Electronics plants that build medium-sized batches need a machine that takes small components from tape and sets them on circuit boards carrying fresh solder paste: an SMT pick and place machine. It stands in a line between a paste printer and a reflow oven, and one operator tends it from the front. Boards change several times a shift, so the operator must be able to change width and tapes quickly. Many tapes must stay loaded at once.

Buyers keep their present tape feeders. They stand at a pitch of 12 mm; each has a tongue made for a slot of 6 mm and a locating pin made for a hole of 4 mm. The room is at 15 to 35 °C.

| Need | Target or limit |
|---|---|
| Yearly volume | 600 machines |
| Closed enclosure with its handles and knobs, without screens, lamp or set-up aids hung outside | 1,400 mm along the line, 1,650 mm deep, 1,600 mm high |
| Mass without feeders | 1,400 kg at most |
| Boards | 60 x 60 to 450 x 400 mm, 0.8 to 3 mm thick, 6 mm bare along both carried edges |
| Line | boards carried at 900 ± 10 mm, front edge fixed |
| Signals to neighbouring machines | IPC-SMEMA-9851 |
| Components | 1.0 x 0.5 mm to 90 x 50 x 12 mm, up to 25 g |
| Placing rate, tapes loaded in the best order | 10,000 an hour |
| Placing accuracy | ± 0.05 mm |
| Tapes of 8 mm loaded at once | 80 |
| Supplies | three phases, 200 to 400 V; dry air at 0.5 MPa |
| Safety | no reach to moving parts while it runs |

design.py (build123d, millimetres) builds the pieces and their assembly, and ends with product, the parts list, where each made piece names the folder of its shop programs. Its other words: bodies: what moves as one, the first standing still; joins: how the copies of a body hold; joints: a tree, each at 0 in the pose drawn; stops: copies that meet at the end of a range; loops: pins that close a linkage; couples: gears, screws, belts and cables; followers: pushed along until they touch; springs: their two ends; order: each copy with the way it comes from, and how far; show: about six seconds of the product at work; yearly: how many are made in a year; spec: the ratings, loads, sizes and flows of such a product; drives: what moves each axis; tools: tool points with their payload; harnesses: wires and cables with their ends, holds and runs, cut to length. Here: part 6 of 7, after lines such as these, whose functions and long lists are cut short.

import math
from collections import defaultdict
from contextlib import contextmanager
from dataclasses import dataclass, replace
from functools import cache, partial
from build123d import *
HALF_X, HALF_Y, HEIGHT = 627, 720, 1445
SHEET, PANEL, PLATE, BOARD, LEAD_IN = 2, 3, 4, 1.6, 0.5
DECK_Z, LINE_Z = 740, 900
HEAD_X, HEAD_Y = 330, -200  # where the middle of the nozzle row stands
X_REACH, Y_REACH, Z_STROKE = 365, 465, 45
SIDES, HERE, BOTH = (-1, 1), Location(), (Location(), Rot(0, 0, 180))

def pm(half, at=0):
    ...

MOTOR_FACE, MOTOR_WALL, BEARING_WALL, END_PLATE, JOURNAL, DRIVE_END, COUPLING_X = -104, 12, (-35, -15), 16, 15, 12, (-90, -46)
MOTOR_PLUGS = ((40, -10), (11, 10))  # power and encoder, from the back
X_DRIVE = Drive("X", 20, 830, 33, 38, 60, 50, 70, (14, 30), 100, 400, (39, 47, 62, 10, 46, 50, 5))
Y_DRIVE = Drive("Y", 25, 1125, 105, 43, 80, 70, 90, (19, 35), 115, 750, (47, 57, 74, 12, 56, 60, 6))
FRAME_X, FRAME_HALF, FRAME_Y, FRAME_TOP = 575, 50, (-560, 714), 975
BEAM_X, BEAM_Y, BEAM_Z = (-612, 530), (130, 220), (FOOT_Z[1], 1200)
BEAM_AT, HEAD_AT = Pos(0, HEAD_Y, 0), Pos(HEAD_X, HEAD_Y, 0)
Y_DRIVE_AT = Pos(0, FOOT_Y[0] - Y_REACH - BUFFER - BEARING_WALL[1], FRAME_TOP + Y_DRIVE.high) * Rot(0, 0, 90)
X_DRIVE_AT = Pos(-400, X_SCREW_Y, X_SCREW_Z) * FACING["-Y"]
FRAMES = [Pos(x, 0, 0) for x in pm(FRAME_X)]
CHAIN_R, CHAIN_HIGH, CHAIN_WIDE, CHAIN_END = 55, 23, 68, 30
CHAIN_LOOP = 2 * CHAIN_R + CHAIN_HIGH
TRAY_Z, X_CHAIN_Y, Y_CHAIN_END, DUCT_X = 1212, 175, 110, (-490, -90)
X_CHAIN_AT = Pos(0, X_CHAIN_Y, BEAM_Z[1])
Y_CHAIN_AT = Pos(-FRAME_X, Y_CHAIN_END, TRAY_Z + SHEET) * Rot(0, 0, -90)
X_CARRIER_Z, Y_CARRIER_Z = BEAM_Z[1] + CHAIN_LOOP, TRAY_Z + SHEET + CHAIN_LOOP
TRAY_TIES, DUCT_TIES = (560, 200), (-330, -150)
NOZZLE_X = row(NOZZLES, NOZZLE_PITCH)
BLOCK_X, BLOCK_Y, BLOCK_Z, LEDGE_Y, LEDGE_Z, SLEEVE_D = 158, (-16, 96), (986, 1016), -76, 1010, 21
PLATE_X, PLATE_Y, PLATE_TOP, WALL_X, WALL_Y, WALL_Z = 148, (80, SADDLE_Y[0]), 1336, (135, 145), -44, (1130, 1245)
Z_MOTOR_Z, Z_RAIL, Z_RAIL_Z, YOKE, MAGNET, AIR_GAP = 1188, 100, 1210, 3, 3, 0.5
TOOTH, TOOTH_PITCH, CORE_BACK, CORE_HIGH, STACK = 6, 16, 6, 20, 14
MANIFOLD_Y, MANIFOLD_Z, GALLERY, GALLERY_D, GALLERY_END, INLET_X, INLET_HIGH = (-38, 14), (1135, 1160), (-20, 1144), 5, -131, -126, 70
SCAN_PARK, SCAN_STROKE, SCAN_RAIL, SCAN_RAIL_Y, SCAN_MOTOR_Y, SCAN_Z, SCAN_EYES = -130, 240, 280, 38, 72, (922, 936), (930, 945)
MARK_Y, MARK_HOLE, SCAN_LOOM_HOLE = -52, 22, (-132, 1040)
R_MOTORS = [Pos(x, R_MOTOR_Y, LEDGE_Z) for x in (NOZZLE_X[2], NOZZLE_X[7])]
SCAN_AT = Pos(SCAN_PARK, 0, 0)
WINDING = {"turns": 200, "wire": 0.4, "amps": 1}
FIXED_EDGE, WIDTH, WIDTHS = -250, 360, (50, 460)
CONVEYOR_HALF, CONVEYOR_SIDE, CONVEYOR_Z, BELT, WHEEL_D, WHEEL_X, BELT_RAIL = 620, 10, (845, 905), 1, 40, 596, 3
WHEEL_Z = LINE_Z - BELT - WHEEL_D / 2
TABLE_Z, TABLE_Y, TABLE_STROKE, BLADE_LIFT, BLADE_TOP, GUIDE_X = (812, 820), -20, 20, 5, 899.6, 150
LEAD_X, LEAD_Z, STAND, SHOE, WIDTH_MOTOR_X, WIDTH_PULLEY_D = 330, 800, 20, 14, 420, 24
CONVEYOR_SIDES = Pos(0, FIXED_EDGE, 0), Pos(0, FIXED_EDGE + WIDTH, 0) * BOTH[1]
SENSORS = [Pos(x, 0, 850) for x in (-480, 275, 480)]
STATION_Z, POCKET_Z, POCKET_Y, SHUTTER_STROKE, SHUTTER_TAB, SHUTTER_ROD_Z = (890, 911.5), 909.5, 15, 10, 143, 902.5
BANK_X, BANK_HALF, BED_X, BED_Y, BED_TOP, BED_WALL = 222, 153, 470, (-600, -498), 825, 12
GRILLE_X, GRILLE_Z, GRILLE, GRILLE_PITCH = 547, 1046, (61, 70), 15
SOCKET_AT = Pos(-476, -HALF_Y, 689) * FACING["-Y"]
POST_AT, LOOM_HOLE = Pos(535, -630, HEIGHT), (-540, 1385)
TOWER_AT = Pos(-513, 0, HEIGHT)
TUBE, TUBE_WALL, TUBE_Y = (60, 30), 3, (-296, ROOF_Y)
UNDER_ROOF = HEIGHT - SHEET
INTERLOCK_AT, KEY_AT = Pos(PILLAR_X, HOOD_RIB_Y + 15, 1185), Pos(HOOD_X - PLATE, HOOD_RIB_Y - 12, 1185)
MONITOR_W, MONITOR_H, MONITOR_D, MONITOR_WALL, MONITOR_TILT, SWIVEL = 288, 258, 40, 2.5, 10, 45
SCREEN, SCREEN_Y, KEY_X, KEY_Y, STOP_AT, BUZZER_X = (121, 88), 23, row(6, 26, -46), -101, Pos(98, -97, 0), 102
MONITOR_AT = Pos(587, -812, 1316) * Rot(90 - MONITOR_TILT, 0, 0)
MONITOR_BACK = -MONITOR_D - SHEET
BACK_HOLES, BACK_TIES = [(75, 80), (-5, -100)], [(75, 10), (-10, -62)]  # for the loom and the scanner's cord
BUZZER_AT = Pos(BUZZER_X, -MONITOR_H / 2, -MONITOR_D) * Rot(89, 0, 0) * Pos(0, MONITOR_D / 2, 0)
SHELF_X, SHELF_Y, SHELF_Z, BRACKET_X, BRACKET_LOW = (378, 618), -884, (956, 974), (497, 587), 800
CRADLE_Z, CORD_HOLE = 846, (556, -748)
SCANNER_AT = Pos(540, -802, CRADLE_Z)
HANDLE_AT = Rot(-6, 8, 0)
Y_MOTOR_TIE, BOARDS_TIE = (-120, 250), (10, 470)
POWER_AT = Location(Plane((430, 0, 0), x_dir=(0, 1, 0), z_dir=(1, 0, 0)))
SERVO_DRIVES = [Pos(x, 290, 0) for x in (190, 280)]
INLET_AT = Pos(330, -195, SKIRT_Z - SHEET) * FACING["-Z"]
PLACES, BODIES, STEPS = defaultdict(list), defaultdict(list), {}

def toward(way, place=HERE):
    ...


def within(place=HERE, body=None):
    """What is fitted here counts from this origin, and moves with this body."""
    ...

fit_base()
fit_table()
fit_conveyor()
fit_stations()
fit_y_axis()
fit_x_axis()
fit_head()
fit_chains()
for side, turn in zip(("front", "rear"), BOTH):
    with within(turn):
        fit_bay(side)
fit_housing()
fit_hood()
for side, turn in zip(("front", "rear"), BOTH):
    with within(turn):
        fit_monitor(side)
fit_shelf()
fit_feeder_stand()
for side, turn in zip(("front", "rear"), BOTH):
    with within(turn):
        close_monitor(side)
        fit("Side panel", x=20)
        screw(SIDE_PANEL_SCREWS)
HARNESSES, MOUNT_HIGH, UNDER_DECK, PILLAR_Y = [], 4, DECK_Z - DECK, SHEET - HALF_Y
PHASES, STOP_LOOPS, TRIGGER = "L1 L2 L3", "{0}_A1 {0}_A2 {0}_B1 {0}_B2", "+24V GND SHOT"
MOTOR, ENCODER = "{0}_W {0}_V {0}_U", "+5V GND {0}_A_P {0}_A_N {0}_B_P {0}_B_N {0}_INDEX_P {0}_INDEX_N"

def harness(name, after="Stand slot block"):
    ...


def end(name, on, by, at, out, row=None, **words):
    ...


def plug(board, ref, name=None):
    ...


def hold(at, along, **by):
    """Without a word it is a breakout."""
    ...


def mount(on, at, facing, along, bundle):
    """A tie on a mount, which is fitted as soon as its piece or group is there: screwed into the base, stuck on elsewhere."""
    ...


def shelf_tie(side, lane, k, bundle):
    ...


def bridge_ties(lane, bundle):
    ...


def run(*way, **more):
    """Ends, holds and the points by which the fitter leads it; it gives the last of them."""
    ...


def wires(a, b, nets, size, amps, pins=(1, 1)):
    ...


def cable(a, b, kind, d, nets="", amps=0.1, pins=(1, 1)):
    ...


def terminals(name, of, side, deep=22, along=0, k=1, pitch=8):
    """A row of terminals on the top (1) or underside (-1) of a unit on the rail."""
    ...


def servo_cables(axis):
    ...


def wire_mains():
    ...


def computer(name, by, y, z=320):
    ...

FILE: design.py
def wire_controls():
    harness("Control supply", "Cable bridge")
    coils, relay, supply = hold((505, 10, 590), "+Y"), hold((490, 110, 620), "+Y"), hold((430, 205, 615), (-1, 1, 0))
    for k in (1, 2):
        run(terminals(f"K{k}", "Contactor", 1, 78, k=k, pitch=7), coils)
    run(terminals("relay", "Safety relay", 1, 64, pitch=5), relay)
    run(terminals("supply", "Logic supply", 1, 30, pitch=6), (458, 130, 600), supply)
    left, _, right = ties = bridge_ties(1, 14)
    lower = hold((-530, 225, 460), "+Z")
    run(coils, relay, supply, *ties[::-1], (-440, 233, 585), (-515, 230, 550), lower, cover="ties")
    run(end("bus", "Servo drive-2", "RJ45", (550, 262, 365), "+Z", "+Y", keyed="label"), (530, 262, 560), (430, 240, 590), right)
    run(lower, (-500, 222, 412), plug("Control board", 1))
    run(lower, (-545, 210, 350), computer("computer", "pluggable 5.08 2", 205))
    run(lower, (-560, 232, 360), computer("master", "RJ45", 235))
    first, second = (shelf_tie(-1, 2, k, 6) for k in (0, 1))
    run(left, (-345, 200, 575), first, second, (-370, -120, 600), (-460, -185, 580), (-475, -194, 545), plug("Conveyor board", 19))
    run(first, (-370, 70, 600), (-450, 56, 590), (-465, 56, 545), plug("Control board", 14))
    cable("supply", "J1", "2x1.5 cable", 6.6, "IN24 GND", 8)
    cable("supply", "computer", "2x1.5 cable", 6.6, "IN24 GND", 2, (3, 1))
    wires("supply", "K1", "IN24", "0.75 mm2", 3, (5, 3))
    wires("K1", "K2", "FIELD_K1", "0.75 mm2", 3, (4, 3))
    wires("K2", "J19", "+24V", "0.75 mm2", 3, (4, 1))
    wires("supply", "J19", "GND", "0.75 mm2", 3, (6, 2))
    cable("J14", "relay", "4x0.14 cable", 3.9, "+24V GND RESET SAFE", 0.4)
    wires("K1", "K2", "MIRROR", "AWG20", 0.1, (6, 6))
    for k in (1, 2):
        wires("relay", f"K{k}", f"COIL{k} MIRROR{k}", "AWG20", 0.2, (3 + 2 * k, (1, 5)))
        wires("supply", f"K{k}", "GND", "AWG20", 0.2, (6 + k, 2))
    cable("master", "bus", "Cat6", 4.8)
    harness("Drive link", "Cable bridge")
    a, b = (end(f"drive {k}", f"Servo drive-{k}", "RJ45", (POWER_AT * place * Pos(0, -75, 100)).position, "-Z", "+Y") for k, place in enumerate(SERVO_DRIVES, 1))
    cable(a, run(a, (530, 235, 160), b), "Cat6", 4.8)
    harness("Board link", "Cable bridge")
    run(computer("computer", "USB-A", 140), (-550, 100, 350), (-510, 45, 410), plug("Control board", 9))
    cable("computer", "J9", "USB cable", 4)
    harness("Field bus", "Cable bridge")
    run(plug("Control board", 3), (-475, 160, 375), (-470, 50, 365), (-475, -55, 375), plug("Conveyor board", 1), cover="twisted")
    wires("J3", "J1", "FIELD24 FIELD24 BUSH>CANH GND GND BUSL>CANL", "AWG22", 1)
    harness("Valves", "Cable bridge")
    run(plug("Conveyor board", 14), (-470, -250, 515), fork := hold((-470, -255, 450), "+Z"), end("coils", "Valve block", "lead", (-455, -238, 340), "+Z", "+Y"))
    run(plug("Conveyor board", 16), (-462, -248, 495), fork)
    wires("J14", "coils", "TABLE VALVE24", "AWG24", 0.05)
    wires("J16", "coils", "SHUTTER VALVE24", "AWG24", 0.05, (1, 3))
    harness("Air unit", "Cable bridge")
    run(plug("Conveyor board", 20), (-475, -220, 475), (-480, -130, 400), end("air", "Air unit", "lead", (-470, -105, 340), "+Z", "+Y"))
    run(plug("Conveyor board", 8), (-465, -130, 388), "air")
    wires("J20", "air", "GND VALVE24", "AWG24", 0.1)
    wires("J8", "air", "FIELD24 PRESSURE GND", "AWG24", 0.05, (1, 3))


def wire_air():
    x, y, z = (BOTH[1] * INLET_AT).position
    harness("Air feed", "Cable bridge")
    run(end("inlet", "Air inlet", "fitting", (x, y, z + 10), "+Z"), (-350, 170, 250), (-428, 90, 290), end("unit", "Air unit", "fitting", (-465, 5, 290), "+Y"))
    cable("inlet", "unit", "PU hose 8x6", 8)
    harness("Valve feed", "Cable bridge")
    run(end("unit", "Air unit", "fitting", (-455, -125, 260), "-Y"), end("valves", "Valve block", "fitting", (-455, -190, 260), "+Y"))
    cable("unit", "valves", "PU hose 6x4", 6)
    harness("Cylinder hoses", "Tape guide")
    fork, tie = hold((-460, -310, 420), "+Z"), mount("Base", (-110, -295, UNDER_DECK), "-Z", "+X", 12)
    run(fork, (-450, -310, 580), (-380, -305, 620), (-240, -300, 632), tie, cover="ties")
    for k, (name, kind, d, at, out, *via) in enumerate((("Lift", "6x4", 6, (0, TABLE_Y - 23, 750), "-Y", (0, -270, 752)), ("Lift", "6x4", 6, (0, TABLE_Y - 23, 780), "-Y", (15, -265, 765)),
                                                        ("Shutter", "4x2.5", 4, (-47, -352, SHUTTER_ROD_Z), "+Y", (5, -315, 780), (-45, -325, 880)),
                                                        ("Shutter", "4x2.5", 4, (-35, -352, SHUTTER_ROD_Z), "+Y", (15, -315, 780), (-30, -325, 880))), 1):
        run(end(f"valve {k}", "Valve block", "fitting", (-455, -250, 340 - 20 * k), "-Y"), (-457, -295, 350 - 15 * k), fork)
        run(tie, (10, -295, 712), *via, end(f"port {k}", name + " cylinder", "fitting", at, out))
        cable(f"valve {k}", f"port {k}", "PU hose " + kind, d)
    run(tie, (10, -295, 712), (25, -265, 765), end("Lift", "Lift cylinder", "lead", (14, TABLE_Y - 23, 765), "-Y"))
    run(tie, (10, -295, 712), (25, -315, 780), (-20, -325, 880), end("Shutter", "Shutter cylinder", "lead", (-26, -352, 895), "+Y"))
    for k, (net, name) in enumerate((("TABLEUP", "Lift"), ("TABLEDOWN", "Lift"), ("SHUT", "Shutter"), ("OPEN", "Shutter"))):
        run(plug("Conveyor board", 9 + k), (-485, -275, 365), fork)
        cable(f"J{9 + k}", name, "2x0.08 cable", 2.6, "FIELD24 " + net, 0.01, (1, 1 + 2 * (k % 2)))


def wire_deck():
    harness("Part camera", "Tape guide")
    fork = hold((-380, 85, 615), "+X")
    run(plug("Control board", 13), (-475, 76, 555), (-455, 80, 605), fork)
    run(computer("computer", "RJ45", 162), (-555, 150, 370), (-500, 100, 590), fork)
    run(fork, (-240, 40, 630), mount("Base", (50, -170, UNDER_DECK), "-Z", "+Y", 7), (50, -280, 712), (58, -312, 760), end("camera", "Part camera", "lead", (70, -337, 810), "+Y", "+X"))
    cable("J13", "camera", "3x0.14 cable", 3.5, TRIGGER, 0.4)
    cable("computer", "camera", "Cat6", 4.8)
    harness("Conveyor", "Tape guide")
    lower, upper = hold((-490, -116, 460), "+Z"), hold((-490, -170, 620), (0, -1, 1))
    left, middle, right = (mount("Base", (x, -242, DECK_Z), "+Z", "+X", d) for x, d in ((-280, 9), (160, 9), (385, 8)))
    fork = hold((-450, -310, 755), "+Y")
    run(lower, upper, (-460, -370, 690), (-455, -375, 745), fork, (-410, -245, 748), left, middle, right, cover="ties")
    for ref, net, k, start, *via in ((5, "ENTRY", 1, fork, (-478, -250, 790)), (6, "PLACE", 2, middle, (265, -243, 770)), (7, "EXIT", 3, right, (470, -240, 765))):
        run(plug("Conveyor board", ref), lower)
        run(start, *via, end(net.lower(), f"Board sensor-{k}", "lead", (CONVEYOR_SIDES[0] * SENSORS[k - 1] * Pos(0, 8, -4.5)).position, "-Z"))
        cable(f"J{ref}", net.lower(), "3x0.14 cable", 3.5, f"FIELD24 {net} GND", 0.02)
    rear = FIXED_EDGE + WIDTH + CONVEYOR_SIDE / 2
    fixed, moving = mount("Base", (-440, 10, DECK_Z), "+Z", "+Y", 4.5), mount("Conveyor side-2", (-440, rear, CONVEYOR_Z[0]), "-Z", "+Y", 4.5)
    run(fork, fixed, (-440, 180, 747), (-440, 228, 792), (-440, 180, 838), moving, (-465, rear - 32, 832), (-560, rear, 815), (-WHEEL_X, rear + 35, 830),
        end("rear", "Stepper case-3", "lead", (-WHEEL_X, rear + 35, WHEEL_Z - 21), "-Z"))
    run(right, (560, -265, 770), end("front", "Stepper case-2", "lead", (WHEEL_X, FIXED_EDGE - 40, WHEEL_Z - 21), "-Z"))
    run(right, (455, -243, 750), (478, -256, 780), end("width", "Stepper case-1", "lead", (WIDTH_MOTOR_X + 21, -258, LEAD_Z), "+X"))
    for ref, name in enumerate(("front", "rear", "width"), 2):
        run(plug("Conveyor board", ref), upper)
        cable(f"J{ref}", name, "4x0.25 robot cable", 4.5, " ".join(f"{name.upper()}_COIL{n + 1}" for n in range(4)), 1.2)
    for k, side in enumerate(("Front", "Rear")):
        harness(side + " banks", f"Bank bed-{k + 1}")
        s = SIDES[k]
        if side == "Front":
            start = hold((-434, -BOARDS_TIE[0], BOARDS_TIE[1]), "+Z", tie="Control panel")
            way = [(-440, -15, 570), (-400, -80, 590), shelf_tie(-1, 1, 2, 7), (-430, -370, 660)]
        else:
            start = hold((-500, 77, 450), "+Z")
            way = [(-550, 120, 640), mount("Base", (-550, 260, UNDER_DECK), "-Z", "+Y", 7), (-520, 370, 700)]
        fork = hold((-300, s * 555, DECK_Z + BED_WALL + 5), "+X")
        run(start, *way, (-480, s * 430, 770), (-495, s * 510, 790), (-465, s * 550, 780), fork, cover="ties")
        for n in (2 * k + 1, 2 * k + 2):
            x = PLACES["Feeder board"][n - 1].position.X
            run(plug("Control board", 3 + n), (-475, (40, 40, 85, 69)[n - 1], 395), start)
            run(fork, (x - 25, s * 555, 765), plug(f"Feeder board-{n}", 1, f"bank {n}"))
            cable(f"J{3 + n}", f"bank {n}", "4x0.14 twisted-pair cable", 3.9, f"BANK{n}_24>VIN GND BUSL>CANL BUSH>CANH", 1.5)


def chain_bend(place, reach, moved):
    return [(place * Pos((reach + moved) / 2, 0, z)).position for z in pm(CHAIN_R, CHAIN_LOOP / 2)]


def wire_gantry():
    harness("Y motor", "X chain carrier")
    tie = hold((POWER_AT.position.X + 5, *Y_MOTOR_TIE), "+Y", tie="Power panel")
    run(end("drive", "Servo drive-1", "pluggable 5.08 4", (480, 160, 270), "-Y", "+Z"), tie)
    run(end("feedback", "Servo drive-1", "D-sub 9", (520, 160, 250), "-Y", "+Z"), tie)
    fork = hold((505, -622, 1020), "+Z")
    run(tie, (520, -330, 330), (505, -390, 640), (500, -420, 760), mount("Y frame-2", (FRAME_X - FRAME_HALF, -547, 850), "-X", "+Y", 10), (510, -615, 890), fork, cover="ties")
    with within(FRAMES[1] * Y_DRIVE_AT):
        for name, (x, y) in zip(("motor", "encoder"), MOTOR_PLUGS):
            x += MOTOR_FACE - Y_DRIVE.body
            run(fork, (x, 60, 35), end(name, "Y motor case", "lead", (x, y + 7, Y_DRIVE.frame / 2 + 5), "+Y"))
    servo_cables("Y")
    harness("Gantry", "Interlock")
    right, left, lower = hold((430, 298, 590), "+X"), hold((-465, 345, 650), (0, 1, 1)), hold((-560, 280, 480), "+Z")
    run(end("drive", "Servo drive-2", "pluggable 5.08 4", (495, 292, 365), "+Z", "+Y"), (490, 295, 550), right)
    run(end("feedback", "Servo drive-2", "D-sub 9", (525, 292, 365), "+Z", "+Y"), (510, 298, 560), right)
    run(terminals("supply", "Head supply", 1, 60), (490, 230, 615), (470, 290, 600), right)
    run(plug("Control board", 2), (-540, 215, 400), lower)
    run(computer("computer", "RJ45", 290), lower)
    run(end("air", "Air unit", "fitting", (-490, -20, 300), "-X"), (-570, 60, 320), (-580, 250, 400), lower, (-520, 300, 600), left)
    fixed, moving = hold((-FRAME_X, TRAY_TIES[1], TRAY_Z + 13), "-Y", tie="Y chain tray"), hold((-FRAME_X, HEAD_Y + 150, Y_CARRIER_Z - 11), "-Y", tie="Y chain carrier")
    low, high = (mount("Rear left pillar", (-495, -PILLAR_Y, z), "-Y", "+Z", 20) for z in (880, 1120))
    run(right, *bridge_ties(3, 12)[::-1], (-420, 305, 590), left, (-480, 430, 742), mount("Base", (-497, 560, DECK_Z), "+Z", "+Y", 17), (-497, 680, 780),
        low, (-500, 704, 1000), high, (-495, 702, 1210), (-535, 692, 1250), (-572, 650, 1235),
        hold((-FRAME_X, TRAY_TIES[0], TRAY_Z + 11), "-Y", tie="Y chain tray"), fixed, cover="ties")
    run(fixed, *chain_bend(Y_CHAIN_AT, Y_REACH, -HEAD_Y), moving, chain=True)
    with within(BEAM_AT):
        tie = run(moving, (-560, 205, 1325), (-520, 195, 1292), (-515, 130, 1287), hold((-518, 101, 1240), "+Z", tie="Y chain carrier"))
        with within(X_DRIVE_AT):
            for name, (x, y) in zip(("motor", "encoder"), MOTOR_PLUGS):
                run(tie, (-125, y + 18, 35), end(name, "X motor case", "lead", (x + 10 + MOTOR_FACE - X_DRIVE.body, y, X_DRIVE.frame / 2 + 5), "+X"))
        fixed = run(moving, (-540, 195, 1336), (-490, 192, 1300), (-440, 178, 1225), *(mount("Beam duct", (x, X_CHAIN_Y, BEAM_Z[1] + SHEET), "+Z", "+X", 14) for x in DUCT_TIES), cover="ties")
    with within(HEAD_AT):
        moving = run(fixed, *chain_bend(Pos(-HEAD_X, 0, 0) * X_CHAIN_AT, X_REACH, HEAD_X), hold((-60, X_CHAIN_Y, X_CARRIER_Z - 10), "+X", tie="X chain carrier"), chain=True)
        fork = hold((-20, -115, 1230), "+Z")
        tie = run(moving, (-108, 160, 1332), mount("Head plate", (-118, sum(PLATE_Y) / 2, PLATE_TOP), "+Z", "+Y", 14))
        run(tie, (-124, 0, 1310), end("manifold", "Head air fitting", "fitting", (INLET_X, GALLERY[0], MANIFOLD_Z[1] + INLET_HIGH), "+Z"))
        run(tie, (-90, 0, 1335), (-35, -95, 1290), fork, (10, -110, 1170), plug("Head board", 1))
        run(fork, (-10, -90, 1130), end("camera", "Mark camera", "RJ45", (-6, MARK_Y - 6, BLOCK_Z[1] + 42), "+Z", "+X"))
    servo_cables("X")
    cable("supply", "J1", "4x0.5 screened robot cable", 6.2, "IN36 IN36 GND GND", 4, (1, (1, 2, 5, 6)))
    cable("J2", "J1", "4x0.5 screened robot cable", 6.2, "HEAD24>IN24 CANH GND CANL", 2, (1, (4, 3, 8, 7)))
    cable("computer", "camera", "Cat6 robot cable", 4.8)
    cable("air", "manifold", "PU hose 6x4", 6)

def wire_head():
    harness("Encoder board", "Head board")
    run(plug("Head board", 2), (-40, -88, 1175), (-35, -75, 1270), (-10, 10, 1345), plug("Encoder board", 1), cover="twisted")
    wires("J2", "J1", "+36V +24V CANH GND GND CANL", "AWG20", 3)
    for k, x in enumerate(NOZZLE_X, 1):
        harness(f"Z motor {k}", "Head board")
        run(end("coils", f"Motor winding-{k}", "lead", (x, 48, Z_MOTOR_Z + 1.5 * TOOTH_PITCH), "+Z", "+X"), (x, 38, 1250), plug("Encoder board", k + 1, "plug"), cover="twisted")
        wires("plug", "coils", MOTOR.format(f"Z{k}"), "AWG24", WINDING["amps"])
        harness(f"Ejector {k}", "Head board")
        socket = 52 + 18 * ((k - 1) // 2)
        run(end("valves", f"Ejector-{k}", "lead", (x, -15, MANIFOLD_Z[1] + 55), "+Z", "+X"), (x, -22, 1245), (socket, -62, 1252), (socket, -70 - 8 * (k % 2), 1235), plug("Head board", k + 8, "plug"), cover="twisted")
        wires("plug", "valves", f"EJECTOR{k}_SENSOR GND +24V SUCK{k} BLOW{k}", "AWG28", 0.05)
    for k, place in enumerate(R_MOTORS, 1):
        harness(f"R motor {k}", "Head board")
        x, y, z = place.position
        fork = hold((50 * k - 165, -72, 1140), "+Z")
        run(end("motor", f"R motor case-{k}", "lead", (x, y - 20, z - 45), "-Y", "+X"), (x - 10, -86, z), fork, cover="braid")
        run(fork, plug("Head board", 2 * k + 1, "power"))
        run(fork, (50 * k - 153, -75, 1210), plug("Head board", 2 * k + 2, "encoder"))
        cable("power", "motor", "3x0.14 cable", 3.5, MOTOR.format(f"R{k}"), 1.5)
        cable("encoder", "motor", "8x0.08 twisted-pair cable", 4, ENCODER.format(f"R{k}"), 0.05, (1, 4))
    harness("Mark camera", "Head board")
    run(end("camera", "Mark camera", "lead", (8, MARK_Y + 8, BLOCK_Z[1] + 42), "+Z", "+X"), fork := hold((70, -70, 1110), (1, 0, 1)), plug("Head board", 19))
    run(fork, (115, -72, 1140), plug("Head board", 22))
    wires("J19", "camera", TRIGGER + "1", "AWG26", 0.2)
    wires("J22", "camera", "+24V LIGHT", "AWG26", 0.1, (1, 4))
    harness("Scan unit", "Head board")
    with within(SCAN_AT):
        moving, fork = mount("Scan housing", (14, 88, 937), "+Y", "+X", 5), hold((-25, 70, 940), "+Y")
        run(end("light", "Scan light", "lead", (-13, 8, SCAN_Z[1] + 0.9), "-X", "+Y"), (-24, 18, 937), fork, (-18, 96, 938), moving)
        run(end("read head", "Scan read head", "lead", (-8, 23.5, 980), "-X", "+Z"), (-25, 26, 968), fork)
        run(end("coils", "Motor winding", "lead", (-14, SCAN_MOTOR_Y + 11.7, 970), "+Y", "+X"), (-12, 96, 955), moving)
        for k, z in enumerate(SCAN_EYES, 1):
            run(end(f"camera {k}", f"Scan camera-{k}", "solder", (0, 88, z), "+Y", "+X", pitch=1.5), moving)
    fixed, corner = (mount("Spindle block", (x, BLOCK_Y[1], 993), "+Y", "+X", 5) for x in (4, -105))
    first, second = (mount("Manifold", (x, -28, MANIFOLD_Z[0]), "-Z", "+X", 5) for x in (-95, 50))
    run(moving, (10, 96, 937), (38, 99, 965), (15, 102, 992), fixed, corner, (-130, 112, 1015), (SCAN_LOOM_HOLE[0], 85, SCAN_LOOM_HOLE[1]), (-130, 0, 1095), first, cover="braid")
    run(first, (-45, -60, 1128), (-28, -75, 1165), plug("Head board", 7))
    run(first, (-20, -65, 1128), (-5, -78, 1205), plug("Head board", 8))
    run(first, second, (120, -65, 1128), (132, -72, 1155), plug("Head board", 23))
    wires("J7", "coils", MOTOR.format("SCAN"), "AWG26 flex", WINDING["amps"])
    cable("J8", "read head", "8x0.05 twisted-pair robot cable", 2.2, ENCODER.format("SCAN"), 0.05)
    wires("J23", "light", TRIGGER + "2", "AWG28 flex", 0.05)
    for k in (1, 2):
        run(second, (70 + 14 * k, -62, 1128), plug("Head board", 19 + k))
        run(first, (-50, MARK_Y + 21 - 14 * k, 1075), end(f"video {k}", "Mark camera", "SMA", (-14.5, MARK_Y + 21 - 14 * k, 1048), "-X", keyed="label"))
        wires(f"J{19 + k}", f"camera {k}", f"{TRIGGER}{k + 1}", "AWG28 flex", 0.05)
        cable(f"video {k}", f"camera {k}", "micro coax", 0.8)


def pillar_mount(pillar, x, z, bundle):
    return mount(pillar, (x, PILLAR_Y, z), "+Y", "+Z", bundle)


def fan_lead(k, ref, start):
    s = SIDES[k - 1]
    run(start, (s * 470, -703, 1000), end("fan", f"Fan-{k}", "lead", (s * (GRILLE_X - 46), -700, GRILLE_Z - 20), (-s, 0, 0)))
    cable(f"J{ref}", "fan", "2x0.14 cable", 3.5, "+24V GND", 0.15)


def wire_monitor(k, side, pillar, *way):
    """Up the pillar, out through the side cover, and into the monitor's back; it gives the ties in the pillar."""
    ties = [pillar_mount(pillar, 462, z, 11) for z in (900, 1120)]
    run(*way, (450, -410, 730), (483, -490, 815), (483, -600, 820), (468, -690, 845), *ties, (462, -698, 1250), (462, -670, 1360), (462, -590, 1425),
        mount(pillar, (520, LOOM_HOLE[0], UNDER_ROOF), "-Z", "+X", 10), (HALF_X, *LOOM_HOLE), (675, -590, LOOM_HOLE[1]), (MONITOR_AT * Pos(*BACK_HOLES[0], MONITOR_BACK - 10)).position,
        inside := monitor_tie(k, BACK_TIES[0], 10), cover="braid")
    with within(MONITOR_AT):
        run(inside, (45, -55, -27), end("display", f"Display-{k}", "USB-C", (10, SCREEN_Y - 28, -27), "-Y", "+X"))
        run(inside, (50, -90, -27), end("keys", f"Key strip-{k}", "JST PHD 2x7", (KEY_X[3] + 6, KEY_Y, -26), "+X", "+Z"))
        run(inside, (95, -50, -24), end("stop", f"Stop body-{k}", "screw", (STOP_AT * Pos(0, 9.5, -20)).position, "+Y", "+X", pitch=3))
        run(inside, (72, -90, -30), (92, -108, -32), end("buzzer", f"Buzzer-{k}", "lead", (BUZZER_AT * Pos(0, -4, -8)).position, "+Y", "+X"))
    cable("panel", "keys", "14x0.08 cable", 5, " ".join(["PANEL24 GND", *(f"{net}{n + 1}" for net in (side, "LAMP") for n in range(6))]))
    cable("panel", "buzzer", "2x0.08 cable", 2.6, "BUZZER PANEL24", 0.02, (15, 1))
    cable("relay", "stop", "4x0.14 cable", 3.9, STOP_LOOPS.format(side), 0.02)
    cable("computer", "display", "USB-C cable", 4)
    return ties


def monitor_tie(k, at, bundle):
    with within(MONITOR_AT):
        return hold((*at, bundle / 2 - MONITOR_D), "+Y", tie=f"Monitor back-{k}")


def wire_housing():
    harness("Front monitor")
    fork, ties = hold((-420, 200, 590), "+X"), [shelf_tie(1, 0, k, 11) for k in range(3)]
    run(plug("Control board", 10, "panel"), (-470, 199, 560), fork)
    run(computer("computer", "USB-C", 182), (-550, 182, 370), (-500, 190, 570), fork)
    join = hold((410, 40, 575), "+Y")
    run(fork, *bridge_ties(0, 7), (390, 190, 572), ties[0], join, cover="braid")
    run(terminals("relay", "Safety relay", 1, 14, pitch=5), (435, 70, 590), join)
    lower, upper = wire_monitor(1, "FRONT", "Switch pillar", join, *ties[1:], (425, -350, 630))
    run(plug("Control board", 16), (-480, 60, 535), (-475, 170, 585), fork)
    fan_lead(2, 16, lower)
    run(upper, (460, -680, 1165), (450, -610, 1170), (432, -598, 1173), end("interlock", "Interlock", "lead", (INTERLOCK_AT * Pos(-7, 12, -10)).position, "+Y"))
    cable("relay", "interlock", "4x0.14 cable", 3.9, STOP_LOOPS.format("HOOD"), 0.02, (5, 1))
    harness("Rear monitor")
    fork = hold((-440, 300, 640), (0, 1, 1))
    run(plug("Control board", 11, "panel"), (-480, 165, 560), (-460, 250, 615), fork, cover="braid")
    run(computer("computer", "USB-C", 262), (-548, 258, 370), (-490, 262, 590), fork)
    run(terminals("relay", "Safety relay", 1, 38, pitch=5), (440, 60, 610), (385, 75, 580), shelf_tie(1, 1, 0, 4), (378, 170, 582), (365, 240, 585), *bridge_ties(2, 4)[::-1], (-410, 270, 595), fork)
    with within(BOTH[1]):
        wire_monitor(2, "REAR", "Rear left pillar", fork)
    harness("Left pillar")
    first = shelf_tie(-1, 0, 1, 8)
    for ref, at in ((12, (-470, 80, 560)), (15, (-465, 35, 550)), (8, (-480, 40, 450))):
        run(plug("Control board", ref), at, (-430, 25, 585), first)
    deck = mount("Base", (-497, -620, DECK_Z), "+Z", "+Y", 8)
    lower, upper = (pillar_mount("Stand pillar", -462, z, d) for z, d in ((900, 6), (1120, 4)))
    x = TOWER_AT.position.X
    run(first, shelf_tie(-1, 0, 2, 8), (-480, -390, 680), (-497, -470, 755), deck, (-480, -690, 790), lower, upper, (-462, -698, 1250), (-470, -660, 1390), (-505, -560, 1435),
        mount("Stand pillar", (x, -420, UNDER_ROOF), "-Z", "+Y", 4), (x, TUBE_Y[0], 1405), mount("Roof", (x, -120, UNDER_ROOF), "-Z", "+Y", 4),
        end("tower", "Tower base", "M12 4", (x, 0, HEIGHT - 10), "-Z", exit=[0, -1, 0]))
    run(deck, (-485, -675, 735), end("socket", "Feeder socket", "solder", (SOCKET_AT * Pos(0, 0, -14)).position, "+Y", "+X", pitch=2.5))
    fan_lead(1, 15, lower)
    cable("J12", "tower", "4x0.14 cable", 3.9, "+24V GREEN AMBER RED", 0.2)
    cable("J8", "socket", "4x0.14 twisted-pair cable", 3.9, "BANK5_24 GND BUSL BUSH", 1)
    harness("Scanner cord")
    with within(MONITOR_AT):
        hub = end("hub", "Display-1", "USB-A", (BACK_TIES[1][0], SCREEN_Y - 28, -33), "-Y", "+X")
    x, y = CORD_HOLE
    run(hub, monitor_tie(1, BACK_TIES[1], 4.5), (MONITOR_AT * Pos(*BACK_HOLES[1], MONITOR_BACK)).position, (587, -760, 1180), (590, -760, 1090), (x, y, SHELF_Z[1]), mount("Shelf bracket", (x, -HALF_Y - SHEET, 915), "-Y", "+Z", 4.5),
        (x, y, CRADLE_Z), (537, -800, 725), (565, -800, 555), (516, -800, 460), (435, -800, 450), (489, -800, 560), end("scanner", "Scanner boot", "mould", (SCANNER_AT * HANDLE_AT * Pos(0, 0, -160)).position, tuple(toward("-Z", HANDLE_AT))))
    cable("hub", "scanner", "grey USB cable", 4.5)


wire_mains()
wire_controls()
wire_air()
wire_deck()
wire_gantry()
with within(HEAD_AT):
    wire_head()
wire_housing()
